We supply walking aids to hospitals, loan stores and pharmacies, and want a forearm crutch of our own for adults.
It takes weight through the hand while a cuff steadies the forearm, and serves either side.

1. Volume: 60,000 crutches a year.
2. Users up to 113 kg (the 250 lb class). The grip must carry 1,110 N, a third of the way along, without yielding. The crutch must pass ISO 11334-1, including its million load cycles.
3. Palm height adjustable from 625 to 825 mm above the floor, in steps of 30 mm or less.
4. Middle of the cuff adjustable from 230 to 285 mm above the palm, in steps of 30 mm or less. The forearm should lean back 5 to 12 degrees.
5. Both adjustments made without tools. A weak thumb must manage them: 20 N at most. A setting must not slip under load.
6. The cuff must hold forearms 60 to 70 mm across, take 150 N pushed backwards, and let the arm out forwards in a fall.
7. When the user needs the hand, the crutch must hang from the raised forearm.
8. The foot must accept the replacement rubber tips our customers stock, made for 19 mm tube, and be changed by hand.
9. Mass 0.6 kg at most.
10. No rattle or click in walking.
11. The grip must be soft, must not turn, and must stay on under a 565 N pull.
12. Used in rain and on salted winter streets.
13. Factory cost: 9 euros at most, packed.

We machine, weld, saw, bend, press and assemble in house. Regular suppliers do forgings, castings, plastic and rubber mouldings, stampings, wire goods, turned parts, laminates, heat treatment, plating, anodising and painting.

**Design reasoning**

## What the hand does to the tube

The palm bears about 50 mm ahead of the tube, so 1,110 N gives 1,110 × 50 = 55.5 N·m. I take that moment whole at every section below the grip, with no help from the cuff. This is an upper bound, because the moment fades toward the foot. The forearm adds 150 N backwards at the cuff.

The mass limit rules out steel. Steel tubes of the same outside sizes with 1 mm walls would weigh about 620 g, over the limit before any grip or cuff. The three tubes in 6061-T6 aluminium weigh about 290 g.

## Three tubes, the foot one inside

The stocked tips fix the leg's outside at 19 mm. If the main tube slid inside that leg, it could be only about 15.4 mm across. With a 1.5 mm wall it would see 267 MPa in bending, above the 240 MPa yield. So the leg goes inside: 19 × 1.5 mm in a main tube of 22.2 × 1.3 mm, whose bore is 19.6 mm. The main tube sees 132 MPa in bending and 13 MPa in compression, 145 MPa in all. The leg stays at 179 MPa even with the whole moment.

The cuff tube uses the same 19 × 1.5 mm stock, so both ends share one button, one spring and one guide plug. That serves the cost limit.

A straight main tube would put the cuff right above the hand and the forearm upright. One 9.5 degree bend above the grip leans the forearm back about 8 degrees. Its 90 mm radius is four diameters, so the tube can be bent as bought, in T6.

## Holding a setting with a weak thumb

A friction clamp would need about 5.5 kN of squeeze to hold 1,110 N at a friction of 0.2, and a badly tightened one means a fall. A loose cross pin holds but gets lost. I choose a sprung button through both walls. It is 7.5 mm across in 7.8 mm holes and sees 1,110 / 44 = 25 MPa in shear. Bearing on the main tube's wall is 1,110 / (7.5 × 1.3) = 114 MPa.

The holes are 25.4 mm apart. Nine would give 203 mm of leg travel, barely the range asked; ten give 228.6 mm. The cuff needs four, as three would give only 50 mm.

The cuff's row faces the rear. The leg's row is on the right of the tube, near mid-depth, where bending is least; at the rear it would lie in the tension side, and its top holes would yield. The price is that in the left hand its button faces the user's leg.

The button is headed from soft steel and staked to a folded spring strip. It stands 4.5 mm proud and travels 6.4 mm to pass under the main tube's bore. A blade on the guide plug stops it there, still inside its own hole.

## Fixing the grip without heat

Welding a handle on is the obvious route. But welded 6061 drops to roughly 110 MPa yield beside the seam, and the tube works at 145 MPa. Restoring it would take a furnace and straightening, which the cost limit argues against.

Instead a die-cast A380 core seats on the front of the tube, with two ears held by one 6 mm rivet. The hand's moment pulls on the rivet and presses the saddle's lower land on the tube, 25 mm below it. That gives 55.5 / 0.025 = 2.2 kN, or 2.5 kN with the weight added. The rivet sees 44 MPa in double shear. It crosses the tube at mid-depth, where bending is least.

A solid rivet is no use here. Its shank is unsupported inside the tube and yields at 28.3 mm² × 195 MPa = 5.5 kN, well below what forming a solid head takes. A semi-tubular rivet needs only its hollow end rolled over, at an estimated 3.3 kN. It stays solid through both tube walls.

The EPDM grip is moulded 1 mm under the core and glued into four grooves. Its root fits the core's oval saddle, so it can't turn.

## Silencing the slides

The tubes need play to slide. Left alone, 0.6 mm over the leg's least overlap of 100.4 mm would let the foot, 392 mm below the mouth, wander more than 2 mm each way. An acetal plug rim guides each buried end. At the main tube's lower mouth, a nut drives a cone over a split ring and closes it on the leg. The top mouth has only a plain nylon collar with 0.2 mm a side. A second nut would be quieter but costs more.

## A cuff that lets go and hangs on

A closed cuff would trap the arm in a fall, so it is an open nylon band, 77 mm inside with a 54 mm gap. A fixed cuff would tip the crutch up with the raised arm. This one hinges in a glass-filled nylon bracket and swings up about 90 degrees. At rest its tongue leans on the cuff tube. The bracket is driven on to the tube and held by two blind rivets 12 mm apart.

## The foot

The tube's end alone would press on the rubber at 1,110 / 82 = 13.5 MPa. A steel washer moulded into the tip brings that to 3.5 MPa. An open nylon plug caps the tube's edge. Its rim is 18.6 mm across, inside the tube's outline, so the tip slides off past it.

## Making 60,000 a year

- **Tubes:** sawn, drilled or pierced, and anodised. The main tube's M23 × 1.25 thread is rolled up from the wall, not cut into it.
- **Plastics:** injection moulded with 0.6 degree draft. The plugs have crush ribs, which take up the tube's tolerance. The nut's thread is tapped afterwards.
- **Buttons and hinge pin:** cold headed.
- **Springs:** stamped and folded.
- **Tip:** compression moulded round its washer.
- **Bought:** the handle rivet, blind rivets, hinge clip and washer.

## Putting it together

1. Clamp the core on the main tube and clinch its rivet, then glue the grip on.
2. Stake the buttons to their springs.
3. Drive the bracket on to the cuff tube and rivet it. Hang the cuff on its pin and clip the pin.
4. Slide the collar on the cuff tube, and the nut and ring on the leg. Put in the springs, then the plugs, and push the tip on the leg.
5. Press the buttons and slide the cuff tube home, then the leg. Snap the collar on and tighten the nut last.

## Check against the brief

- **1,110 N without yielding:** missed locally, at the rivet's hole. The plain sections hold, but a hole roughly triples the stress beside it. With the lower row at the rear, that would be 3 × (132 − 13) = 357 MPa at its top holes, over the 240 MPa yield. A 1.9 mm wall would bring them under yield, but it adds about 70 g and breaks the 0.6 kg limit. At the tube's side a hole's edge is only 3.9 mm off mid-depth and sees 3 × (132 × 3.9 / 11.1 + 13) = 178 MPa. The rivet's hole is estimated at 230 to 310 MPa. The core's saddle, and the grip's root over it, must reach further down the tube to ease the rivet's pull; how far has to be worked out. The model doesn't have this longer reach yet.
- **ISO 11334-1 cycles:** to be tested. With the lower row at the rear, its top holes would see up to 197 MPa a step against about 200 allowed, almost no margin; at the side the estimate is 197 × 178 / 357 = 98 MPa. The rivet must also fill its holes; 0.1 mm of looseness would about double the stress there. First samples are to be cut open. The standard's other tests are still to be run. A crack at the rivet's hole means a fall, so the longer saddle must win a clear margin there before the cycles are run and the crutch is released.
- **Palm height:** met, 610 to 838 mm in 25.4 mm steps.
- **Cuff height and lean:** met, about 219 to 294 mm in 25 mm steps, at about 8 degrees.
- **No tools, no slipping:** to be tested. No tool is needed, and a button stands through both walls at every setting, but the user's leg could knock the lower one in between steps. That button needs a guard, which the model lacks.
- **Thumb force:** to be tested; estimated at 14 N on the button. The torque to free the nut has to be worked out.
- **Cuff fit and release:** the sizes suit 60 to 70 mm arms; the pull-out force is to be tested.
- **Cuff at 150 N:** missed locally, at the lowest rear hole. With the cuff at its top setting, 150 × 230 = 34.5 N·m gives 82 MPa there, and 3 × 82 = 246 MPa beside the hole, over the 240 MPa yield. The cuff's row must move to the tube's side, like the leg's; it isn't drawn so yet. The cuff itself is to be tested. Without the tongue's rest, the lug's estimated margin is only 1.2.
- **Hanging from the arm:** to be tested. The cuff swings up about 90 degrees, but its gap then faces upward, so only the spring of the band holds the crutch's 5.3 N on the arm. Its opening force on a 60 mm arm is still to be calculated.
- **Stocked tips:** the fit is met, with a 19 mm tube; changing them by hand is to be tested.
- **Mass:** met as drawn, 545 g against 600; the longer saddle, the button's guard and the thicker nut have to fit in the 55 g left.
- **Rattle:** to be tested. The cuff end relies on its fit alone, with 0.2 mm a side; if it clicks, it needs the second nut.
- **Grip:** can't turn. 565 N puts about 0.7 MPa on the glue in the grooves; to be tested.
- **Rain and salt:** to be tested. Nothing is sealed, and the button, spring and pin are plated steel. Should they rust, they must become stainless.
- **Cost:** not costed. Parts, labour and packing must be added up against the 9 euros before release.

One more weak spot is the nut. Its wall is only about 1.3 mm behind the lower end of the thread, and 0.8 mm at the countersunk top. Its hoop stress when tightened must be worked out, and the wall thickened to suit.

design.py (build123d, millimetres) builds the pieces and their assembly, and ends with product, the parts list, where each made piece names the folder of its shop programs. Its other words: bodies: what moves as one, the first standing still; joins: how the copies of a body hold; joints: a tree, each at 0 in the pose drawn; after: joints that move first; holds_by: the pair that keeps a setting, or hand, or load; flexible: thin and springy; stops: copies that meet at the end of a range; springs: their two ends; order: each copy with the way it comes from, and how far; show: about six seconds of the product at work; stands: false if it is held, hung or bolted down; set: formed after fitting; comes_out: pulls right out; carries: the load of its use; yearly: how many are made in a year; spec: the ratings, loads, sizes and flows of such a product; aside: pushed off its place meanwhile.

FILE: design.py
"""Double-adjustable forearm crutch."""
import math

from build123d import *


DRAFT = 0.6  # on moulded walls
LEAN = math.tan(math.radians(DRAFT))

# Tubes
MAIN_D, INNER_D = 22.2, 19
MAIN_WALL, INNER_WALL = 1.3, 1.5
MAIN_BORE, INNER_BORE = MAIN_D - 2 * MAIN_WALL, INNER_D - 2 * INNER_WALL
LOWER_L, UPPER_L = 452, 156  # main tube, from its ends to the corner of the bend
BEND, BEND_R = 9.5, 90  # four diameters, so that the tube is bent as bought, in T6
LEG_L, STEM_L = 479, 200
HOLE_D, PITCH = 7.8, 25.4
LEG_HOLES, CUFF_HOLES = 10, 4
LEG_HOLE, CUFF_HOLE = 284, 128.5  # top hole of each row, from the lower end and from the bend
LEG_BUTTON, STEM_BUTTON = 45, 40  # from each inner tube's buried end to its button
THREAD_D, THREAD_P, THREAD_L = 23, 1.25, 17  # M23 x 1.25, rolled up from the tube, which is its pitch diameter

# Handle
CORE_Z = 428.5  # above the main tube's lower end
CORE_D, CORE_BORE, CORE_END, CORE_NOSE, FLARE_X, BELL_X = 20, 15.5, 113, 1, 22, 20
CAST_DRAFT, BORE_DRAFT = 3, 1  # on the die casting's short faces and in its bore
CAST_LEAN = math.tan(math.radians(CAST_DRAFT))
ROOT_ROWS = [(4.5, 17, -25, 29), (11, 17, -25, 26), (14, 15.5, -22, 24), (FLARE_X, CORE_D / 2, -CORE_D / 2, CORE_D)]  # the core's saddle: x, top, bottom, width
BELL_ROWS = [(5.5, 15, -22, 19), (11, 12, -17, 17.5), (BELL_X, CORE_BORE / 2, -CORE_BORE / 2, CORE_BORE)]  # its hollow
EAR_R, EAR_SPAN, EAR_L, EAR_ANGLE = 7.5, 29, 6, -35  # the ears that straddle the main tube and run down into the saddle
CROSS_D, CROSS_HOLE, CROSS_HEAD_D, CROSS_HEAD_H, CROSS_Z = 6, 6.1, 10.5, 3.6, 4  # semi-tubular rivet through ears and tube, above the core's axis
CROSS_BORE, CROSS_BORE_L, CLINCH_R = 4.2, 1.7, 1.2  # its hollow end: bore, what is left of it in the far ear, and the rolled clinch
GLUE_GROOVES, GLUE_PITCH, GLUE_R, GLUE_DEPTH = 4, 15, 3, 0.5
GRIP_FIT = 1  # the bore is this much under the core
VENT_D = 2  # lets the air out as the grip goes on
GRIP_END, GRIP_END_Z, GRIP_END_R = 119.5, 3.5, 65  # hollow end face
GRIP_ROWS = [  # x, top, bottom, width
    (5.5, 20.5, -25, 37), (8, 21.5, -27, 37), (10.5, 22.5, -27.5, 36), (13, 23.5, -25.5, 34.5), (16, 19.5, -21.5, 32),
    (19, 16, -18.5, 30), (22, 15.5, -17, 29), (27, 15.5, -16.5, 29), (33, 16, -18, 29.5), (40, 17, -19.5, 30),
    (47, 17.5, -18.5, 30.5), (54, 17.5, -16.5, 31), (61, 18, -18, 31), (67, 18, -19, 31), (73, 18, -18, 31),
    (79, 18, -17, 31), (85, 18, -17.5, 30.5), (90, 17.5, -18.5, 30), (95, 17, -17, 29.5), (101, 16.5, -15, 29),
    (107, 16.5, -14, 28.5), (111, 16.5, -15, 29), (114, 18.5, -16, 30), (117, 21.5, -17.5, 32), (120, 22.5, -19, 33),
    (124, 22, -19.5, 33)]

# Button and its spring
BUTTON_D, BUTTON_H = 7.5, 9.4
STAKE_D, STAKE_HOLE, STAKE_HEAD_D, STAKE_HEAD_H = 3, 3.1, 4.6, 1
STRIP_T, STRIP_W, STRIP_R = 0.61, 10, 2.5
SPRING_ARM, SPRING_TOE, SPRING_OPEN, SPRING_FREE = 35, 5, 13, 12  # lengths each side of the button, angle of the V, preload angle
SEAT = math.sqrt(INNER_BORE**2 - STRIP_W**2) / 2  # the strip's edges lie on the bore
FOLD_R = STRIP_R + STRIP_T
SPRING_BACK = (2 * SEAT - FOLD_R * (1 + math.cos(math.radians(SPRING_OPEN)))) / math.sin(math.radians(SPRING_OPEN))
STROKE = 6.4  # takes the dome inside the main tube's bore

# Plugs, collars and ring
PLUG_RIM_D, PLUG_RIM, PLUG_L, PLUG_WALL = 19.3, 5, 10, 1.6
FOOT_RIM_D, FOOT_RIM = 18.6, 2  # inside the leg's outline, so that the tip slips off it
BLADE_W, BARB_H, PIP_H = 3, 0.5, 0.5  # button stop, and the snaps of plugs and collar
CRUSH_RIBS, CRUSH_W, CRUSH_FIT, CRUSH_ROOM = 6, 0.8, 0.1, 0.1  # ribs on a plug's shank: their interference, and the play between them
PIP_HOLE, PIP_IN = 3.5, 5  # holes for the snaps, from a tube's end
COLLAR_FIT, GUIDE_D = 0.1, 19.4
COLLAR_D, COLLAR_H, COLLAR_LIP = 26, 16.5, 2
NUT_D, NUT_H, NUT_RIB_D, NUT_RIB_H, NUT_RIB_W, NUT_RIBS = 26, 24.5, 27.5, 14, 6.5, 6
NUT_DROP, NUT_RIB_TOP = 9, NUT_H - 1.5  # below the main tube's end
NUT_CORE, NUT_BORE, NUT_MOUTH = 21.3, 21.83, 23.4  # as moulded, as drilled for the tap (55/64), countersink
NUT_SEAT = NUT_H - THREAD_L - 1.5 * THREAD_P  # the drilled bore's floor
CONE_Z, CONE_H = 0.6, 4.8  # the nut's inner cone
RING_D, RING_SHOULDER_D, RING_NOSE_D, RING_SLIT = 21.5, 21.2, 20.1, 2

# Tip, for 19 mm tube
TIP_H, TIP_SOCKET, TIP_FOOT_D, TIP_FOOT_H, TIP_BASE_D, TIP_NECK_D, TIP_BEAD_R = 49, 37.5, 38, 17, 32.5, 26.5, 2
TIP_FIT, TREAD_RINGS, TREAD_W, TREAD_H = 1.2, (5, 10, 15), 2, 2.5
WASHER_D, WASHER_BORE, WASHER_T = 24, 13, 2.5  # ISO 7089 M12
SPIGOT_H = 3.3  # the mould's spigot, which holds the washer by its bore

# Cuff bracket; its origin is on the tube's axis, level with the top of the cuff
BRACKET_W, BRACKET_H, BRACKET_X, BRACKET_FRONT = 26, 41, -0.5, 10.5
BRACKET_SHOULDER, BRACKET_SLOPE = 15.5, 35
SOCKET_TOP, SLOT_DEPTH, SLOT_W, WING = 16, 13, 16.6, 2.7
SOCKET_CORE, SOCKET_D, SOCKET_LEAD = 18, 18.9, 0.4  # as moulded, as bored for a drive fit on the tube, chamfer
STOP_X, STOP_WALL, HOLLOW_H = -1.8, 2.7, 7  # the slot's rear wall, which ends the cuff's upward swing, and the hollow behind it
PIN_D, PIN_L, PIN_HEAD_D, PIN_HEAD_H, PIN_X, PIN_Z = 4, 23.8, 7, 1.5, 4, -6
PIN_HEAD_R, PIN_POINT, PIN_PLAY, PIN_HOLE, PIN_ROOM = 1, 0.3, 0.3, 4.15, 0.2
CLIP_D, CLIP_T, GROOVE_D, GROOVE_W, GROOVE_IN = 7, 0.6, 3.2, 0.65, 8.7  # DIN 6799 3.2; its groove, from the pin's head
RIVET_D, RIVET_HEAD_D, RIVET_HEAD_H, RIVET_BULB_D = 4, 8, 1.2, 5.6  # ISO 15977
RIVET_HOLE, RIVET_CLEAR, RIVET_SEAT, RIVET_ZS = 4.1, 4.2, 12.4, (-22.5, -34.5)  # holes in tube and bracket, spot faces, heights

# Cuff; its origin is the middle of the band
CUFF_X, CUFF_H = 55.3, 44
CUFF_R, CUFF_GAP, CUFF_CROWN, CUFF_WALL = 38.5, 45, 250, 3  # inside radius, half angle of the gap, vertical curve, wall
BEAD_W, BEAD_H, EDGE_R = 3, 1.4, 1.2
RIB_W, RIB_END, RIB_END_W = 10, 1, 1
SPINE_W, SPINE_WALL, SPINE_X = 32, 2.6, INNER_D / 2 + 0.05 - CUFF_X
TONGUE, TONGUE_BLEND = [(30, -21), (30, -22), (18, -22), (9, -29), (6, -38)], 10  # half outlines from behind: y, z
SPINE = [(SPINE_W / 2, 22), (SPINE_W / 2, -21), (7.5, -29), (4, -35)]
CHANNEL = [(SPINE_W / 2 - SPINE_WALL, 24), (SPINE_W / 2 - SPINE_WALL, -19.5), (5, -27.5), (2, -32)]
LUG_W, LUG_EAR, LUG_R, LUG_TOP_R, LUG_FOOT_R = 16, 4, 5.4, 7, 4
HINGE = Vector(PIN_X - CUFF_X, 0, CUFF_H / 2 + PIN_Z)
SWING = 90

# Places
SOCKET_Z = TIP_H - TIP_SOCKET
LEG_Z = SOCKET_Z + FOOT_RIM
MAIN_Z = LEG_Z + LEG_L - LEG_BUTTON - LEG_HOLE
ELBOW = Pos(0, 0, LOWER_L) * Rot(0, -BEND, 0)  # on the main tube: z runs up its leaning part
SIDE = Rot(0, 0, 90)  # turns the leg, its button and its row of holes from the rear to the right, near the main tube's mid-depth
LEG, MAIN = Pos(0, 0, LEG_Z + LEG_L) * SIDE * Rot(180, 0, 0), Pos(0, 0, MAIN_Z)
HANDLE = MAIN * Pos(0, 0, CORE_Z)
STEM = MAIN * ELBOW * Pos(0, 0, CUFF_HOLE - STEM_BUTTON)
HEAD = STEM * Pos(0, 0, STEM_L + SOCKET_TOP)
PIVOT = HEAD * Pos(PIN_X, 0, PIN_Z) * Rot(-90, 0, 0)  # z runs along the hinge pin, toward its head
LEG_CLIP, STEM_CLIP = (tube * Pos(-SEAT, 0, z) * Rot(0, -90, 0) for tube, z in ((LEG, LEG_BUTTON), (STEM, STEM_BUTTON)))
BASE = (Align.CENTER, Align.CENTER, Align.MIN)


def flank(z):
    """Half the bracket's drafted width at height z."""
    return BRACKET_W / 2 - (BRACKET_H + z) * LEAN


def make_main_tube():
    with BuildPart() as tube:
        with BuildLine() as path:
            FilletPolyline((0, 0, 0), ELBOW.position, (ELBOW * Pos(0, 0, UPPER_L)).position, radius=BEND_R)
        with BuildSketch():
            Circle(MAIN_D / 2)
            Circle(MAIN_BORE / 2, mode=Mode.SUBTRACT)
        sweep(path=path.line)
        with BuildSketch():
            Circle(THREAD_D / 2)
            Circle(MAIN_BORE / 2, mode=Mode.SUBTRACT)
        extrude(amount=THREAD_L)
        with Locations((0, 0, CORE_Z + CROSS_Z)):
            Cylinder(CROSS_HOLE / 2, 2 * MAIN_D, rotation=(90, 0, 0), mode=Mode.SUBTRACT)
        leg_row = [Pos(0, 0, LEG_HOLE - i * PITCH) * SIDE for i in range(LEG_HOLES)]
        cuff_row = [ELBOW * Pos(0, 0, CUFF_HOLE - i * PITCH) for i in range(CUFF_HOLES)]
        with Locations(*leg_row, *cuff_row):
            Cylinder(HOLE_D / 2, MAIN_D, rotation=(0, -90, 0), align=BASE, mode=Mode.SUBTRACT)
        with Locations(ELBOW * Pos(0, 0, UPPER_L - PIP_IN)):  # for the collar's pips
            Cylinder(PIP_HOLE / 2, 2 * MAIN_D, rotation=(90, 0, 0), mode=Mode.SUBTRACT)
    return tube.part


def ovals(rows, ruled=False):
    """A body along x through upright ellipses."""
    with BuildPart() as body:
        for x, top, bottom, width in rows:
            with BuildSketch(Plane.YZ.offset(x)), Locations((0, (top + bottom) / 2)):
                Ellipse((top - bottom) / 2, width / 2, rotation=90)
        loft(ruled=ruled)
    return body.part


def core_root():
    """The flared saddle and its ears, before they are hollowed."""
    with BuildPart() as root:
        add(ovals(ROOT_ROWS, ruled=True))
        with BuildSketch(), Locations((ROOT_ROWS[0][0], 0)):  # draft on its rear face
            Polygon((0, 0), (CORE_D * CAST_LEAN, CORE_D), (-CORE_D, CORE_D), (-CORE_D, -CORE_D), (CORE_D * CAST_LEAN, -CORE_D), align=None)
        extrude(amount=2 * CORE_D, both=True, mode=Mode.SUBTRACT)
        with BuildSketch(Plane.XZ.offset(EAR_SPAN / 2)), Locations(Pos(0, CROSS_Z) * Rot(0, 0, EAR_ANGLE) * Pos(EAR_L / 2, 0)):
            SlotCenterToCenter(EAR_L, 2 * EAR_R)
        ear = extrude(amount=-EAR_SPAN / 2, taper=-CAST_DRAFT)
        mirror(ear, about=Plane.XZ)
    return root.part


def core_hollow():
    """The seat for the main tube, the bell behind it and the bore."""
    with BuildPart() as hollow:
        with BuildSketch():
            r, mouth = MAIN_D / 2, MAIN_D / 2 + MAIN_D * CAST_LEAN
            Circle(r)
            Polygon((0, r), (-MAIN_D, mouth), (-MAIN_D, -mouth), (0, -r), align=None)
        extrude(amount=2 * CORE_D, both=True)
        add(ovals(BELL_ROWS, ruled=True))
        with Locations((BELL_X, 0, 0)):
            Cone(CORE_BORE / 2, CORE_BORE / 2 - CORE_END * math.tan(math.radians(BORE_DRAFT)), CORE_END, rotation=(0, 90, 0), align=BASE)
    return hollow.part


def make_handle_core(drilled=True):
    """The hand's weight pulls on the rivet and presses the saddle's lower end on the main tube."""
    with BuildPart() as core:
        with BuildSketch():
            r = CORE_D / 2
            Polygon((FLARE_X, 0), (CORE_END, 0), (CORE_END - r * CAST_LEAN / 2, r - CORE_NOSE), (CORE_END - 3 * CORE_NOSE, r), (FLARE_X, r), align=None)
            with Locations(*[(CORE_END - (i + 1) * GLUE_PITCH, r + GLUE_R - GLUE_DEPTH) for i in range(GLUE_GROOVES)]):
                Circle(GLUE_R, mode=Mode.SUBTRACT)
        revolve(axis=Axis.X)
        add(core_root())
        add(core_hollow(), mode=Mode.SUBTRACT)
        if drilled:
            with Locations((0, 0, CROSS_Z)):
                Cylinder(CROSS_HOLE / 2, 2 * EAR_SPAN, rotation=(90, 0, 0), mode=Mode.SUBTRACT)
    return core.part


def make_handle_rivet():  # as set
    """Solid through both walls of the tube; its hollow end is rolled over the far ear."""
    with BuildPart() as rivet:
        with BuildSketch(Plane.XZ):
            with BuildLine():
                r, head, bore, floor = CROSS_D / 2, CROSS_HEAD_D / 2, CROSS_BORE / 2, CROSS_BORE_L - EAR_SPAN
                Polyline((0, CROSS_HEAD_H), (0, floor), (bore, floor), (bore, -EAR_SPAN))
                clinch = JernArc((bore, -EAR_SPAN), (0, -1), CLINCH_R, 180)
                Polyline(clinch @ 1, (r, -EAR_SPAN), (r, 0), (head, 0))
                TangentArc((0, CROSS_HEAD_H), (head, 0), tangent=(1, 0))
            make_face()
        revolve(axis=Axis.Z)
    return rivet.part


def grip_hollow():
    """The bore for the core, its vent, and the room for the saddle and the main tube."""
    with BuildPart() as hollow:
        with BuildSketch():
            Rectangle(CORE_END, (CORE_D - GRIP_FIT) / 2, align=(Align.MIN, Align.MIN))
            Rectangle(GRIP_END + VENT_D, VENT_D / 2, align=(Align.MIN, Align.MIN))
        revolve(axis=Axis.X)
        add(core_root())
        Cylinder(MAIN_D / 2 + 0.1, 4 * CORE_D)
    return hollow.part


def make_grip():
    with BuildPart() as grip:
        add(ovals(GRIP_ROWS))
        with BuildSketch(Plane.XZ), Locations((GRIP_END + GRIP_END_R, GRIP_END_Z)):
            Circle(GRIP_END_R)
        extrude(amount=CORE_D, both=True, mode=Mode.SUBTRACT)
        fillet(grip.faces().sort_by(Axis.X)[-1].edges(), 1.5)
        add(grip_hollow(), mode=Mode.SUBTRACT)
    return grip.part


def inner_tube(length, button):
    """Its origin is the buried end."""
    with BuildPart() as tube:
        with BuildSketch():
            Circle(INNER_D / 2)
            Circle(INNER_BORE / 2, mode=Mode.SUBTRACT)
        extrude(amount=length)
        for z, d in (button, HOLE_D), (PIP_IN, PIP_HOLE):
            with Locations((0, 0, z)):
                Cylinder(d / 2, INNER_D, rotation=(0, -90, 0), align=BASE, mode=Mode.SUBTRACT)
    return tube.part


def make_leg_tube():
    with BuildPart() as tube:
        add(inner_tube(LEG_L, LEG_BUTTON))
        with Locations((0, 0, LEG_L - PIP_IN)):  # for the foot plug's barb
            Cylinder(PIP_HOLE / 2, INNER_D, rotation=(0, -90, 0), align=BASE, mode=Mode.SUBTRACT)
    return tube.part


def make_cuff_tube():
    with BuildPart() as tube:
        add(inner_tube(STEM_L, STEM_BUTTON))
        with Locations(*[(0, 0, STEM_L + SOCKET_TOP + z) for z in RIVET_ZS]):
            Cylinder(RIVET_HOLE / 2, INNER_D, rotation=(-90, 0, 0), align=BASE, mode=Mode.SUBTRACT)
    return tube.part


def make_button():
    with BuildPart() as button:
        with BuildSketch(Plane.XZ):
            with BuildLine():
                r, under = BUTTON_D / 2, -STRIP_T - STAKE_HEAD_H
                Polyline((0, BUTTON_H), (0, under), (STAKE_HEAD_D / 2, under), (STAKE_HEAD_D / 2, -STRIP_T),
                         (STAKE_D / 2, -STRIP_T), (STAKE_D / 2, 0), (r, 0), (r, BUTTON_H - r))
                RadiusArc((0, BUTTON_H), (r, BUTTON_H - r), r)
            make_face()
        revolve(axis=Axis.Z)
    return button.part


def make_button_spring():
    with BuildPart() as spring:
        with BuildSketch(Plane.XZ):
            with BuildLine():
                arm = Line((-SPRING_TOE, -STRIP_T / 2), (SPRING_ARM, -STRIP_T / 2))
                fold = JernArc(arm @ 1, arm % 1, STRIP_R + STRIP_T / 2, SPRING_OPEN - 180)
                PolarLine(fold @ 1, SPRING_BACK, 180 + SPRING_OPEN)
            trace(line_width=STRIP_T)
        extrude(amount=STRIP_W / 2, both=True)
        Cylinder(STAKE_HOLE / 2, 4 * STRIP_T, mode=Mode.SUBTRACT)
    return spring.part


def crush_ribs():
    """V-ribs along a plug's shank, with straight crests and a lead-in."""
    foot, crest, length = INNER_BORE / 2 - 1, (INNER_BORE + CRUSH_FIT) / 2, PLUG_L - 0.5
    with BuildPart() as ribs:
        with BuildSketch(), PolarLocations(foot, CRUSH_RIBS, 180 / CRUSH_RIBS):
            RegularPolygon(crest - foot + CRUSH_W / 2, 4)
        extrude(amount=length, taper=DRAFT)
        with BuildSketch(Plane.XZ):
            Polygon((crest, 0), (crest, length - 1), (foot, length), (foot, 0), align=None)
        revolve(axis=Axis.Z, mode=Mode.INTERSECT)
    return ribs.part


def plug_bore(rim):
    with BuildPart() as bore:
        with BuildSketch(Plane.XY.offset(PLUG_L)):
            Circle(INNER_BORE / 2 - PLUG_WALL)
        extrude(amount=-PLUG_L - rim, taper=DRAFT)
    return bore.part


def plug(rim_d, rim):
    """An open bush that is pressed into an inner tube on its ribs, until its barb snaps into a hole."""
    with BuildPart() as body:
        Cone(rim_d / 2 - rim * LEAN, rim_d / 2, rim, align=(Align.CENTER, Align.CENTER, Align.MAX))
        shank = (INNER_BORE - CRUSH_ROOM) / 2
        Cone(shank, shank - PLUG_L * LEAN, PLUG_L, align=BASE)
        ends = body.edges().filter_by(GeomType.CIRCLE).sort_by(Axis.Z)
        chamfer([ends[0], ends[-1]], 0.5)
        add(crush_ribs())
        add(plug_bore(rim), mode=Mode.SUBTRACT)
        with BuildSketch(Plane.XZ), Locations((-INNER_BORE / 2, PIP_IN)):
            Polygon((0.5, -1.1), (-BARB_H, -1.1), (-BARB_H, -0.6), (0.5, 2.5), align=None)
        extrude(amount=0.9, both=True)
    return body.part


def make_foot_plug():
    return plug(FOOT_RIM_D, FOOT_RIM)


def make_guide_plug():
    """Its rim centres the buried tube end; its blade keeps the button from being pushed out of its hole."""
    stop = STRIP_T + STAKE_HEAD_H + STROKE - SEAT
    with BuildPart() as guide:
        add(plug(PLUG_RIM_D, PLUG_RIM))
        with BuildSketch(Plane.XY.offset(-PLUG_RIM)), Locations((stop - (PLUG_RIM + STEM_BUTTON) * LEAN, 0)):
            Rectangle(INNER_BORE / 2 - stop + 0.2, BLADE_W, align=(Align.MIN, Align.CENTER))
        extrude(amount=PLUG_RIM + LEG_BUTTON + 0.5, taper=DRAFT)
    return guide.part


def make_top_collar():
    with BuildPart() as collar:
        with BuildSketch(Plane.XZ) as section:
            seat, skirt = (MAIN_D - COLLAR_FIT) / 2, COLLAR_LIP - COLLAR_H
            Polygon((seat - skirt * LEAN, skirt), (COLLAR_D / 2, skirt), (COLLAR_D / 2 - COLLAR_H * LEAN, COLLAR_LIP),
                    (GUIDE_D / 2, COLLAR_LIP), (GUIDE_D / 2, 0), (seat, 0), align=None)
            fillet(section.vertices().group_by(Axis.Y)[-1].sort_by(Axis.X)[-1], 1.5)
        revolve(axis=Axis.Z)
        with Locations((0, 0, -PIP_IN)), PolarLocations(MAIN_D / 2 + 0.6, 2, 90):  # snap pips
            Cone(PIP_HOLE / 2, PIP_HOLE / 4, 0.6 + PIP_H, rotation=(0, -90, 0), align=BASE)
    return collar.part


def nut_core():
    """The nut's guide, cone and bore as moulded."""
    with BuildPart() as core:
        with BuildSketch(Plane.XZ):
            cone_top = CONE_Z + CONE_H
            Polygon((0, 0), (GUIDE_D / 2 - CONE_Z * LEAN, 0), (GUIDE_D / 2, CONE_Z), (NUT_CORE / 2, cone_top),
                    (NUT_CORE / 2 + (NUT_H - cone_top) * LEAN, NUT_H), (0, NUT_H), align=None)
        revolve(axis=Axis.Z)
    return core.part

def make_lock_nut(tapped=True):
    with BuildPart() as nut:
        with BuildSketch(Plane.XY.offset(NUT_RIB_TOP)):
            with PolarLocations(0, NUT_RIBS // 2):
                Rectangle(2 * NUT_RIB_D, NUT_RIB_W)
        extrude(amount=-NUT_RIB_H, taper=DRAFT)
        Cone(NUT_RIB_D / 2 - NUT_H * LEAN, NUT_RIB_D / 2, NUT_H, align=BASE, mode=Mode.INTERSECT)
        with BuildSketch(Plane.XZ):
            r = NUT_D / 2
            Polygon((0, 0), (r - 2, 0), (r - 0.3, 4), (r, NUT_RIB_TOP), (r - 0.5, NUT_H), (0, NUT_H), align=None)
        revolve(axis=Axis.Z)
        add(nut_core(), mode=Mode.SUBTRACT)
        if tapped:  # drilled true, countersunk and tapped
            with BuildSketch(Plane.XZ):
                bore, crest, mouth = NUT_BORE / 2, THREAD_D / 2, NUT_MOUTH / 2
                Polygon((0, NUT_SEAT - bore * math.tan(math.radians(31))), (bore, NUT_SEAT), (bore, NUT_H - THREAD_L), (crest, NUT_H - THREAD_L),
                        (crest, NUT_H - mouth + crest), (mouth, NUT_H), (0, NUT_H), align=None)
            revolve(axis=Axis.Z, mode=Mode.SUBTRACT)
    return nut.part

def make_split_ring():
    def on_cone(d):
        return d / 2, CONE_Z + CONE_H * (d - GUIDE_D) / (NUT_CORE - GUIDE_D) - NUT_DROP

    with BuildPart() as ring:
        with BuildSketch(Plane.XZ):
            nose, shoulder = on_cone(RING_NOSE_D), on_cone(RING_SHOULDER_D)
            Polygon((INNER_D / 2 - nose[1] * LEAN, 0), (INNER_D / 2, nose[1]), nose, shoulder, (RING_D / 2, 0), align=None)
        revolve(axis=Axis.Z)
        with BuildSketch(), Locations((INNER_D / 2, 0)):
            Rectangle(INNER_D / 2, RING_SLIT)
        extrude(amount=-NUT_DROP, taper=-DRAFT, mode=Mode.SUBTRACT)
    return ring.part


def make_tip_washer():
    with BuildPart() as washer:
        with BuildSketch():
            Circle(WASHER_D / 2)
            Circle(WASHER_BORE / 2, mode=Mode.SUBTRACT)
        extrude(amount=WASHER_T)
    return washer.part


def make_tip():
    """Its origin is the floor of the socket."""
    with BuildPart() as tip:
        with BuildSketch(Plane.XZ) as section:
            bore, ledge = (INNER_D - TIP_FIT) / 2, TIP_FOOT_H - SOCKET_Z
            Polygon((0, -SOCKET_Z), (TIP_FOOT_D / 2, -SOCKET_Z), (TIP_FOOT_D / 2, ledge), (TIP_BASE_D / 2, ledge + 1),
                    (TIP_NECK_D / 2, TIP_SOCKET - 2 * TIP_BEAD_R), (TIP_NECK_D / 2 - 1.5, TIP_SOCKET), (bore + 1, TIP_SOCKET),
                    (bore, TIP_SOCKET - 2), (bore, 0), (WASHER_BORE / 2, 0), (WASHER_BORE / 2, -WASHER_T), (WASHER_BORE / 2 - 1, -SPIGOT_H), (0, -SPIGOT_H), align=None)
            fillet(section.vertices().group_by(Axis.X)[-1], 1.2)
            with Locations((TIP_NECK_D / 2 - 1.5, TIP_SOCKET - TIP_BEAD_R)):
                Circle(TIP_BEAD_R)
            with Locations(*[(r, -SOCKET_Z) for r in TREAD_RINGS]):
                SlotOverall(2 * TREAD_H, TREAD_W, rotation=90, mode=Mode.SUBTRACT)
        revolve(axis=Axis.Z)
        with Locations((0, 0, -WASHER_T)):
            add(make_tip_washer(), mode=Mode.SUBTRACT)
    return tip.part


def make_cuff_bracket(bored=True):
    with BuildPart() as bracket:
        with BuildSketch(Plane.XY.offset(-BRACKET_H)) as plan:
            with Locations((BRACKET_X, 0)):
                Rectangle(BRACKET_FRONT - BRACKET_X, BRACKET_W, align=(Align.MIN, Align.CENTER))
                Rectangle(BRACKET_W, BRACKET_W - 2 * WING, align=(Align.MIN, Align.CENTER), mode=Mode.SUBTRACT)
                Circle(BRACKET_W / 2)
            fillet(plan.vertices().filter_by_position(Axis.X, 3, BRACKET_FRONT - 1), 0.5)
        extrude(amount=BRACKET_H + 1, taper=DRAFT)
        with BuildSketch(Plane.XZ) as side:
            rear, slope = BRACKET_X - BRACKET_W / 2, math.tan(math.radians(BRACKET_SLOPE))
            foot = rear - (BRACKET_H - BRACKET_SHOULDER) * slope
            Polygon((foot, -BRACKET_H), (BRACKET_W, -BRACKET_H), (BRACKET_W, 0), (rear + BRACKET_SHOULDER * slope, 0), align=None)
            fillet(side.vertices().group_by(Axis.Y)[-1].sort_by(Axis.X)[0], 12)
        extrude(amount=BRACKET_W, both=True, mode=Mode.INTERSECT)
        fillet(bracket.edges(Select.NEW).filter_by(lambda e: -BRACKET_SHOULDER - 1 < e.center().Z and e.center().X < 6 and abs(e.center().Y) > 1), 1.2)
        with BuildSketch(Plane.XY.offset(-SLOT_DEPTH)), Locations((STOP_X, 0)):
            RectangleRounded(BRACKET_W, SLOT_W, 0.4, align=(Align.MIN, Align.CENTER))
        extrude(amount=SLOT_DEPTH + 1, taper=-DRAFT, mode=Mode.SUBTRACT)
        add(bracket_socket(), mode=Mode.SUBTRACT)
        add(bracket_holes(), mode=Mode.SUBTRACT)
        if bored:
            with Locations((0, 0, -BRACKET_H)):
                Cylinder(SOCKET_D / 2, BRACKET_H - SOCKET_TOP, align=BASE, mode=Mode.SUBTRACT)
    return bracket.part


def bracket_socket():
    """The seat of the cuff tube as moulded, and the hollow that cores out the slope behind the stop."""
    with BuildPart() as socket:
        with BuildSketch(Plane.XY.offset(-SOCKET_TOP)):
            Circle(INNER_BORE / 2)
            split(bisect_by=Plane.YZ.offset(STOP_X - STOP_WALL), keep=Keep.BOTTOM)
        extrude(amount=HOLLOW_H, taper=2 * DRAFT)
        slope = Plane((BRACKET_X - BRACKET_W / 2, 0, -BRACKET_SHOULDER), z_dir=Vector(1, 0, 0).rotate(Axis.Y, BRACKET_SLOPE))
        split(bisect_by=slope.offset(STOP_WALL))
        with BuildSketch(Plane.XZ):
            floor, mouth = SOCKET_CORE / 2, SOCKET_CORE / 2 + (BRACKET_H - SOCKET_TOP) * LEAN
            Polygon((0, -BRACKET_H), (SOCKET_D / 2 + SOCKET_LEAD, -BRACKET_H), (mouth, 1.5 - BRACKET_H), (floor, -SOCKET_TOP), (0, -SOCKET_TOP), align=None)
        revolve(axis=Axis.Z)
    return socket.part


def bracket_holes():
    """The blind hole of the hinge pin and the rivets' spot-faced holes, all from the far side."""
    with BuildPart() as holes:
        with Locations((PIN_X, flank(PIN_Z) - PIN_L - PIN_ROOM, PIN_Z)):
            Cylinder(PIN_HOLE / 2, 2 * PIN_L, rotation=(-90, 0, 0), align=BASE)
        for y, d in (INNER_BORE / 2, RIVET_CLEAR), (RIVET_SEAT, RIVET_HEAD_D + 0.4):
            with Locations(*[(0, y, z) for z in RIVET_ZS]):
                Cylinder(d / 2, PIN_L, rotation=(-90, 0, 0), align=BASE)
    return holes.part


def barrel(depth):
    """The room for the forearm, grown outward by depth."""
    with BuildPart() as room:
        with BuildSketch(Plane.XZ):
            Rectangle(2 * CUFF_R, 3 * CUFF_H, align=(Align.MIN, Align.CENTER))
            with Locations((CUFF_R + depth + CUFF_CROWN, 0)):
                Circle(CUFF_CROWN, mode=Mode.SUBTRACT)
        revolve(axis=Axis.Z)
    return room.part


def hoop(inset):
    """The band's outline with its round ends, drawn in by inset."""
    gap, height = CUFF_GAP + math.degrees(inset / CUFF_R), CUFF_H - 2 * inset
    with BuildPart() as ring:
        with BuildSketch(Plane.XZ.rotated((0, 0, gap))), Locations((CUFF_R + CUFF_WALL, 0)):
            Rectangle(3 * CUFF_WALL, height)
        revolve(axis=Axis.Z, revolution_arc=360 - 2 * gap)
        fillet(ring.edges().filter_by(GeomType.LINE).filter_by(Plane.XY), height / 2 - 1)
    return ring.part


def both_sides(half):
    """A whole outline from its right half, which runs downward."""
    return [(-y, z) for y, z in half] + half[::-1]


def cuff_panels():
    """The hollows between bead, rib and spine."""
    with BuildPart() as panels:
        add(hoop(BEAD_W))
        add(barrel(CUFF_WALL), mode=Mode.SUBTRACT)
        Box(4 * CUFF_R, SPINE_W - SPINE_WALL, CUFF_H, mode=Mode.SUBTRACT)
        with BuildSketch(Plane.XZ):
            with BuildLine():
                upper = TangentArc((SPINE_X, RIB_W / 2), (RIB_END, RIB_END_W / 2), tangent=(1, 0))
                mirror(upper, Plane.XZ)
                TangentArc(upper @ 1, (RIB_END, -RIB_END_W / 2), tangent=upper % 1)
                Line((SPINE_X, RIB_W / 2), (SPINE_X, -RIB_W / 2))
            make_face()
        extrude(amount=2 * CUFF_R, both=True, mode=Mode.SUBTRACT)
        rim = panels.faces().filter_by(GeomType.TORUS).edges()
        fillet(rim.filter_by(lambda e: abs(e.center().Y) > SPINE_W / 2), EDGE_R)
    return panels.part


def cuff_lug():
    """Two ears, tied by a web at their root; swung up, they lie against the rear wall of the bracket's slot."""
    depth = LUG_R - PIN_Z
    with BuildPart() as lug:
        for web, end in (CUFF_WALL, SPINE_X), (0, HINGE.X - LUG_R - 1):
            with BuildSketch(Plane.YZ.offset(-CUFF_R)), Locations((0, CUFF_H / 2)):
                Rectangle(LUG_W, depth, align=(Align.CENTER, Align.MAX))
                with Locations((0, -web)):
                    Rectangle(LUG_W - 2 * LUG_EAR, depth, align=(Align.CENTER, Align.MAX), mode=Mode.SUBTRACT)
            extrude(amount=end + CUFF_R, taper=DRAFT)
        with BuildSketch(Plane.XZ) as side, Locations((HINGE.X - LUG_R, CUFF_H / 2)):
            Rectangle(CUFF_R, depth, align=(Align.MIN, Align.MAX))
            fillet(side.vertices().group_by(Axis.Y)[-1].sort_by(Axis.X)[0], LUG_TOP_R)
            fillet(side.vertices().group_by(Axis.Y)[0].sort_by(Axis.X)[0], LUG_FOOT_R)
        extrude(amount=LUG_W, both=True, mode=Mode.INTERSECT)
        add(barrel(CUFF_WALL - 1), mode=Mode.SUBTRACT)
        with Locations(HINGE):
            Cylinder((PIN_D + PIN_PLAY) / 2, 2 * LUG_W, rotation=(90, 0, 0), mode=Mode.SUBTRACT)
    return lug.part


def make_cuff():
    with BuildPart() as spine:  # its lower end rests on the cuff tube
        with BuildSketch(Plane.YZ.offset(SPINE_X)):
            Polygon(*both_sides(SPINE), align=None)
        extrude(amount=SPINE_W / 2, taper=-DRAFT)
        split(bisect_by=Plane.XY.offset(CUFF_H / 2), keep=Keep.BOTTOM)
        add(barrel(CUFF_WALL - 1), mode=Mode.SUBTRACT)
    with BuildPart() as channel:  # takes the front of the bracket
        with BuildSketch(Plane.YZ.offset(SPINE_X)):
            Polygon(*both_sides(CHANNEL), align=None)
        extrude(amount=SPINE_W / 2, taper=DRAFT)
        add(barrel(CUFF_WALL), mode=Mode.SUBTRACT)
        add(split(barrel(CUFF_WALL + BEAD_H), Plane.XY.offset(CUFF_H / 2 - BEAD_W), mode=Mode.PRIVATE), mode=Mode.SUBTRACT)  # the top bead runs on to the lug
    with BuildPart() as cuff:
        with BuildSketch(Plane.YZ.offset(SPINE_X - 1)) as tongue:
            Polygon(*both_sides(TONGUE), align=None)
            _, waist, root, _ = tongue.vertices().group_by(Axis.Y)
            fillet(waist + root.sort_by(Axis.X)[1:3], TONGUE_BLEND)
            fillet(tongue.vertices().group_by(Axis.Y)[0], TONGUE_BLEND / 2)
        extrude(amount=SPINE_W)
        add(hoop(0))
        add(barrel(CUFF_WALL + BEAD_H), mode=Mode.INTERSECT)
        add(barrel(0), mode=Mode.SUBTRACT)
        fillet(cuff.faces().filter_by(GeomType.TORUS).edges(), EDGE_R)
        add(cuff_panels(), mode=Mode.SUBTRACT)
        add(spine.part)
        add(channel.part, mode=Mode.SUBTRACT)
        add(cuff_lug())
    return cuff.part


def make_hinge_pin():
    with BuildPart() as pin:
        Cylinder(PIN_D / 2, PIN_L, align=(Align.CENTER, Align.CENTER, Align.MAX))
        chamfer(pin.edges().sort_by(Axis.Z)[0], PIN_POINT)
        Cylinder(PIN_HEAD_D / 2, PIN_HEAD_H, align=BASE)
        fillet(pin.edges().sort_by(Axis.Z)[-1], PIN_HEAD_R)
        with BuildSketch(Plane.XY.offset(-GROOVE_IN)):
            Circle(PIN_D)
            Circle(GROOVE_D / 2, mode=Mode.SUBTRACT)
        extrude(amount=-GROOVE_W, mode=Mode.SUBTRACT)
    return pin.part


def make_hinge_clip():  # between the cuff's ears, where it keeps the pin in
    with BuildPart() as clip:
        with BuildSketch():
            Circle(CLIP_D / 2)
            Circle(GROOVE_D / 2, mode=Mode.SUBTRACT)
            Rectangle(0.85 * GROOVE_D, CLIP_D, align=(Align.CENTER, Align.MIN), mode=Mode.SUBTRACT)
        extrude(amount=CLIP_T)
    return clip.part


def make_bracket_rivet():  # blind rivet as set
    grip = RIVET_SEAT - math.sqrt(INNER_BORE**2 - RIVET_BULB_D**2) / 2
    with BuildPart() as rivet:
        with BuildSketch(Plane.XZ):
            r = RIVET_D / 2
            Polygon((r / 2, RIVET_HEAD_H), (r / 2, -grip - r), (r, -grip - r), (RIVET_BULB_D / 2, -grip - r / 2), (RIVET_BULB_D / 2, -grip),
                    (r, -grip), (r, 0), (RIVET_HEAD_D / 2, 0), (RIVET_HEAD_D / 2, RIVET_HEAD_H / 3), (r, RIVET_HEAD_H), align=None)
        revolve(axis=Axis.Z)
    return rivet.part


if __name__ == "__main__":
    guide_plug, button, spring, rivet = make_guide_plug(), make_button(), make_button_spring(), make_bracket_rivet()
    assembly = Compound(children=[
        LEG * make_leg_tube(),  # Leg tube-1
        Pos(0, 0, SOCKET_Z) * make_tip(),  # Tip-1
        Pos(0, 0, SOCKET_Z - WASHER_T) * make_tip_washer(),  # Tip washer-1
        Pos(0, 0, LEG_Z) * SIDE * make_foot_plug(),  # Foot plug-1
        LEG * guide_plug,  # Guide plug-1
        LEG_CLIP * button,  # Button-1
        LEG_CLIP * spring,  # Button spring-1
        MAIN * make_main_tube(),  # Main tube-1
        HANDLE * make_handle_core(),  # Handle core-1
        HANDLE * Pos(0, -EAR_SPAN / 2, CROSS_Z) * Rot(90, 0, 0) * make_handle_rivet(),  # Handle rivet-1
        HANDLE * make_grip(),  # Grip-1
        MAIN * make_split_ring(),  # Split ring-1
        MAIN * Pos(0, 0, -NUT_DROP) * make_lock_nut(),  # Lock nut-1
        MAIN * ELBOW * Pos(0, 0, UPPER_L) * make_top_collar(),  # Top collar-1
        STEM * make_cuff_tube(),  # Cuff tube-1
        STEM * guide_plug,  # Guide plug-2
        STEM_CLIP * button,  # Button-2
        STEM_CLIP * spring,  # Button spring-2
        HEAD * make_cuff_bracket(),  # Cuff bracket-1
        *[HEAD * Pos(0, RIVET_SEAT, z) * Rot(-90, 0, 0) * rivet for z in RIVET_ZS],  # Bracket rivet
        PIVOT * Pos(0, 0, flank(PIN_Z)) * make_hinge_pin(),  # Hinge pin-1
        PIVOT * Pos(0, 0, flank(PIN_Z) - GROOVE_IN - GROOVE_W) * make_hinge_clip(),  # Hinge clip-1
        HEAD * Pos(CUFF_X, 0, -CUFF_H / 2) * make_cuff(),  # Cuff-1
    ])


def point(place, x=0, y=0, z=0):
    return list((place * Pos(x, y, z)).position)


UP, FORWARD = Vector(0, 0, 1).rotate(Axis.Y, -BEND), Vector(1, 0, 0).rotate(Axis.Y, -BEND)
LEG_TRAVEL, CUFF_TRAVEL = (LEG_HOLES - 1) * PITCH, (CUFF_HOLES - 1) * PITCH
OVERRUN = 7  # past the last hole, until the plug meets the bend
CLIP_IN = 7.8  # a button is pressed in so far to enter its tube
RATED, PALM_X, PALM_Z = 1110, 50, 17.5  # a user of 113 kg, who bears a third of the way along the grip (ISO 11334-1)
SPRING_TIP = SPRING_ARM - SPRING_BACK * math.cos(math.radians(SPRING_OPEN))

product = {
    "name": "Double-adjustable forearm crutch",
    "yearly": 60000,
    "pieces": {
        "Main tube": {"folder": "main_tube", "material": "aluminium 6061-T6", "finish": "black anodised",
                      "threads": [{"male": True, "d": THREAD_D, "pitch": THREAD_P, "from": [0, 0, 0], "to": [0, 0, THREAD_L]}]},
        "Handle core": {"folder": "handle_core", "material": "aluminium A380", "finish": "black paint"},
        "Handle rivet": {"bought": "semi-tubular rivet 6 x 33, round head", "material": "aluminium 5052-H32", "finish": "black anodised", "set": True},
        "Grip": {"folder": "grip", "material": "rubber EPDM", "finish": "black rubber"},
        "Leg tube": {"folder": "leg_tube", "material": "aluminium 6061-T6", "finish": "black anodised"},
        "Cuff tube": {"folder": "cuff_tube", "material": "aluminium 6061-T6", "finish": "polished aluminium"},  # then anodised clear
        "Button": {"folder": "button", "material": "cold-heading steel C10C", "finish": "nickel", "set": True},
        "Button spring": {"folder": "button_spring", "material": "spring steel", "finish": "zinc steel", "flexible": True},
        "Foot plug": {"folder": "foot_plug", "material": "PA6", "finish": "black plastic"},
        "Guide plug": {"folder": "guide_plug", "material": "acetal (POM)", "finish": "black plastic"},
        "Top collar": {"folder": "top_collar", "material": "PA6", "finish": "black plastic"},
        "Lock nut": {"folder": "lock_nut", "material": "PA6-GF30", "finish": "black plastic",
                     "threads": [{"male": False, "d": THREAD_D, "pitch": THREAD_P, "from": [0, 0, NUT_H], "to": [0, 0, NUT_H - THREAD_L]}]},
        "Split ring": {"folder": "split_ring", "material": "acetal (POM)", "finish": "black plastic", "flexible": True},
        "Tip": {"folder": "tip", "material": "rubber NR", "finish": "black rubber"},
        "Tip washer": {"bought": "ISO7089 M12"},
        "Cuff bracket": {"folder": "cuff_bracket", "material": "PA6-GF30", "finish": "black plastic"},
        "Bracket rivet": {"bought": "blind rivet ISO 15977 4 x 8", "material": "aluminium 5052-H32", "finish": "aluminium", "set": True},
        "Hinge pin": {"folder": "hinge_pin", "material": "cold-heading steel C10C", "finish": "zinc steel"},
        "Hinge clip": {"bought": "DIN6799 3.2"},
        "Cuff": {"folder": "cuff", "material": "PA6", "finish": "black plastic"},
    },
    "bodies": {
        "leg": ["Leg tube-1", "Tip-1", "Tip washer-1", "Foot plug-1", "Guide plug-1"],
        "leg button": ["Button-1", "Button spring-1"],  # of each spring only the button's arm moves
        "frame": ["Main tube-1", "Handle core-1", "Handle rivet-1", "Grip-1", "Top collar-1", "Split ring-1"],  # the ring is loose while the nut is slack
        "nut": ["Lock nut-1"],
        "stem": ["Cuff tube-1", "Guide plug-2", "Cuff bracket-1", "Bracket rivet-1", "Bracket rivet-2", "Hinge pin-1", "Hinge clip-1"],
        "cuff button": ["Button-2", "Button spring-2"],
        "cuff": ["Cuff-1"],
    },
    "joins": [
        ["Handle rivet-1", "Handle core-1", "stake"],  # clinched while the saddle is clamped on the tube, then squeezed to a stop, so that it swells to fill the holes
        ["Handle rivet-1", "Main tube-1", "stake"],
        ["Grip-1", "Handle core-1", "press"],
        ["Grip-1", "Handle core-1", "glue"],  # in the core's grooves
        ["Top collar-1", "Main tube-1", "snap"],
        ["Tip-1", "Tip washer-1", "overmould"],
        ["Tip-1", "Leg tube-1", "press"],
        *[[*pair, kind] for pair in (("Foot plug-1", "Leg tube-1"), ("Guide plug-1", "Leg tube-1"), ("Guide plug-2", "Cuff tube-1")) for kind in ("press", "snap")],
        ["Button-1", "Button spring-1", "stake"],
        ["Button-2", "Button spring-2", "stake"],
        ["Cuff bracket-1", "Cuff tube-1", "press"],
        *[[f"Bracket rivet-{i}", copy, "stake"] for i in (1, 2) for copy in ("Cuff bracket-1", "Cuff tube-1")],  # blind rivets, set by their mandrels
    ],
    "joints": [
        {"name": "leg release", "type": "slide", "on": "leg", "moves": "leg button", "at": point(LEG_CLIP), "axis": [0, 1, 0], "range": [0, STROKE]},
        # From the first hole to the last; with its button in, the leg slides on past either and has no stop outward
        {"name": "height", "type": "slide", "on": "leg", "moves": "frame", "at": point(MAIN), "axis": [0, 0, 1], "range": [0, LEG_TRAVEL],
         "after": {"lock": -360, "leg release": STROKE}, "holds_by": ["Button-1", "Main tube-1"], "comes_out": True},
        {"name": "lock", "type": "screw", "on": "frame", "moves": "nut", "at": point(MAIN), "axis": [0, 0, 1], "pitch": THREAD_P,
         "range": [-360 * (NUT_H - NUT_DROP + 1) / THREAD_P, 0], "comes_out": True},
        # The cuff tube likewise slides on past its top hole and comes out
        {"name": "reach", "type": "slide", "on": "frame", "moves": "stem", "at": point(STEM), "axis": UP, "range": [-CUFF_TRAVEL - OVERRUN, 0],
         "after": {"cuff release": STROKE}, "holds_by": ["Button-2", "Main tube-1"], "comes_out": True},
        {"name": "cuff release", "type": "slide", "on": "stem", "moves": "cuff button", "at": point(STEM_CLIP), "axis": FORWARD, "range": [0, STROKE]},
        {"name": "swing", "type": "hinge", "on": "stem", "moves": "cuff", "at": point(PIVOT), "axis": [0, -1, 0], "range": [0, SWING], "holds_by": "hand"},
    ],
    "stops": [
        {"joint": "leg release", "at": STROKE, "between": ["Button-1", "Guide plug-1"]},
        {"joint": "cuff release", "at": STROKE, "between": ["Button-2", "Guide plug-2"]},
        {"joint": "lock", "at": 0, "between": ["Lock nut-1", "Split ring-1"]},
        {"joint": "reach", "at": -CUFF_TRAVEL - OVERRUN, "between": ["Guide plug-2", "Main tube-1"]},
        {"joint": "swing", "at": 0, "between": ["Cuff-1", "Cuff tube-1"]},
        {"joint": "swing", "at": SWING, "between": ["Cuff-1", "Cuff bracket-1"]},
    ],
    "springs": [
        {"copy": "Button spring-1", "from": ["leg", point(LEG_CLIP, SPRING_TIP, 0, -2 * SEAT)], "to": ["leg button", point(LEG_CLIP)]},
        {"copy": "Button spring-2", "from": ["stem", point(STEM_CLIP, SPRING_TIP, 0, -2 * SEAT)], "to": ["cuff button", point(STEM_CLIP)]},
    ],

    "order": [
        {"group": "leg clip", "steps": [{"put": ["Button spring-1"]}, {"put": ["Button-1"], "from": [0, -1, 0], "travel": 5}]},
        {"group": "cuff clip", "steps": [{"put": ["Button spring-2"]}, {"put": ["Button-2"], "from": -FORWARD, "travel": 5}]},
        {"group": "tip", "steps": [{"put": ["Tip washer-1"]}, {"put": ["Tip-1"], "from": [0, 0, -1], "travel": 45}]},
        {"group": "leg", "steps": [
            {"put": ["Leg tube-1"]},
            {"put": ["Lock nut-1"], "from": [0, 0, 1], "travel": LEG_L},
            {"put": ["Split ring-1"], "from": [0, 0, 1], "travel": LEG_L},
            {"put": ["@leg clip"], "path": [[0, CLIP_IN, 0], [0, 0, 110]]},
            {"put": ["Guide plug-1"], "from": [0, 0, 1], "travel": 55},
            {"put": ["Foot plug-1"], "from": [0, 0, -1], "travel": 15},
            {"put": ["@tip"], "from": [0, 0, -1], "travel": 45}]},
        {"group": "stem", "steps": [
            {"put": ["Cuff tube-1"]},
            {"put": ["Cuff bracket-1"], "from": UP, "travel": 30},
            {"put": ["Bracket rivet-1", "Bracket rivet-2"], "from": [0, 1, 0], "travel": 12},
            {"put": ["Cuff-1"], "from": FORWARD, "travel": 25},
            {"put": ["Hinge pin-1"], "from": [0, 1, 0], "travel": 30},
            {"put": ["Hinge clip-1"], "from": UP, "travel": 12},
            {"put": ["Top collar-1"], "from": -UP, "travel": 80},
            {"put": ["@cuff clip"], "path": [CLIP_IN * FORWARD, -90 * UP]},
            {"put": ["Guide plug-2"], "from": -UP, "travel": 55}]},
        {"group": "frame", "steps": [
            {"put": ["Main tube-1"]},
            {"put": ["Handle core-1"], "from": [1, 0, 0], "travel": 20},
            {"put": ["Handle rivet-1"], "from": [0, -1, 0], "travel": 40},
            {"put": ["Grip-1"], "from": [1, 0, 0], "travel": 120}]},
        {"group": "upper half", "steps": [
            {"put": ["@stem"]},
            {"put": ["@frame"], "from": -UP, "travel": 80, "aside": {"Button-2": STROKE * FORWARD, "Button spring-2": STROKE * FORWARD}}]},
        {"put": ["@leg"]},
        # The nut is slack as the tubes go together and is screwed up last
        {"put": ["@upper half"], "from": [0, 0, 1], "travel": 360, "aside": {"Button-1": [0, STROKE, 0], "Button spring-1": [0, STROKE, 0]}},
    ],
    "show": [
        {"move": {"lock": -360}, "seconds": 0.5},
        {"move": {"leg release": STROKE}, "seconds": 0.4},
        {"move": {"height": 5 * PITCH}, "seconds": 1.1},
        {"move": {"leg release": 0}, "seconds": 0.3},
        {"move": {"lock": 0}, "seconds": 0.5},
        {"move": {"cuff release": STROKE}, "seconds": 0.4},
        {"move": {"reach": -2 * PITCH}, "seconds": 0.8},
        {"move": {"cuff release": 0}, "seconds": 0.3},
        {"move": {"swing": SWING}, "seconds": 1},
        {"move": {"swing": 0}, "seconds": 0.8},
    ],
    "carries": [{"on": ["Grip-1"], "newtons": RATED}],
    "stands": False,
    "spec": {"size": [None, None, 940], "grams": 545, "loads": [
        {"on": "Grip-1", "newtons": RATED, "way": [0, 0, -1], "at": point(HANDLE, PALM_X, 0, PALM_Z)},
        {"on": "Grip-1", "newtons": 565, "way": [1, 0, 0]},  # pull-off
        {"on": "Cuff bracket-1", "newtons": 500, "way": UP},  # separation
        {"on": "Cuff-1", "newtons": 150, "way": -FORWARD, "at": point(HEAD, CUFF_X - CUFF_R, 0, -CUFF_H / 2)}]},  # the forearm
}
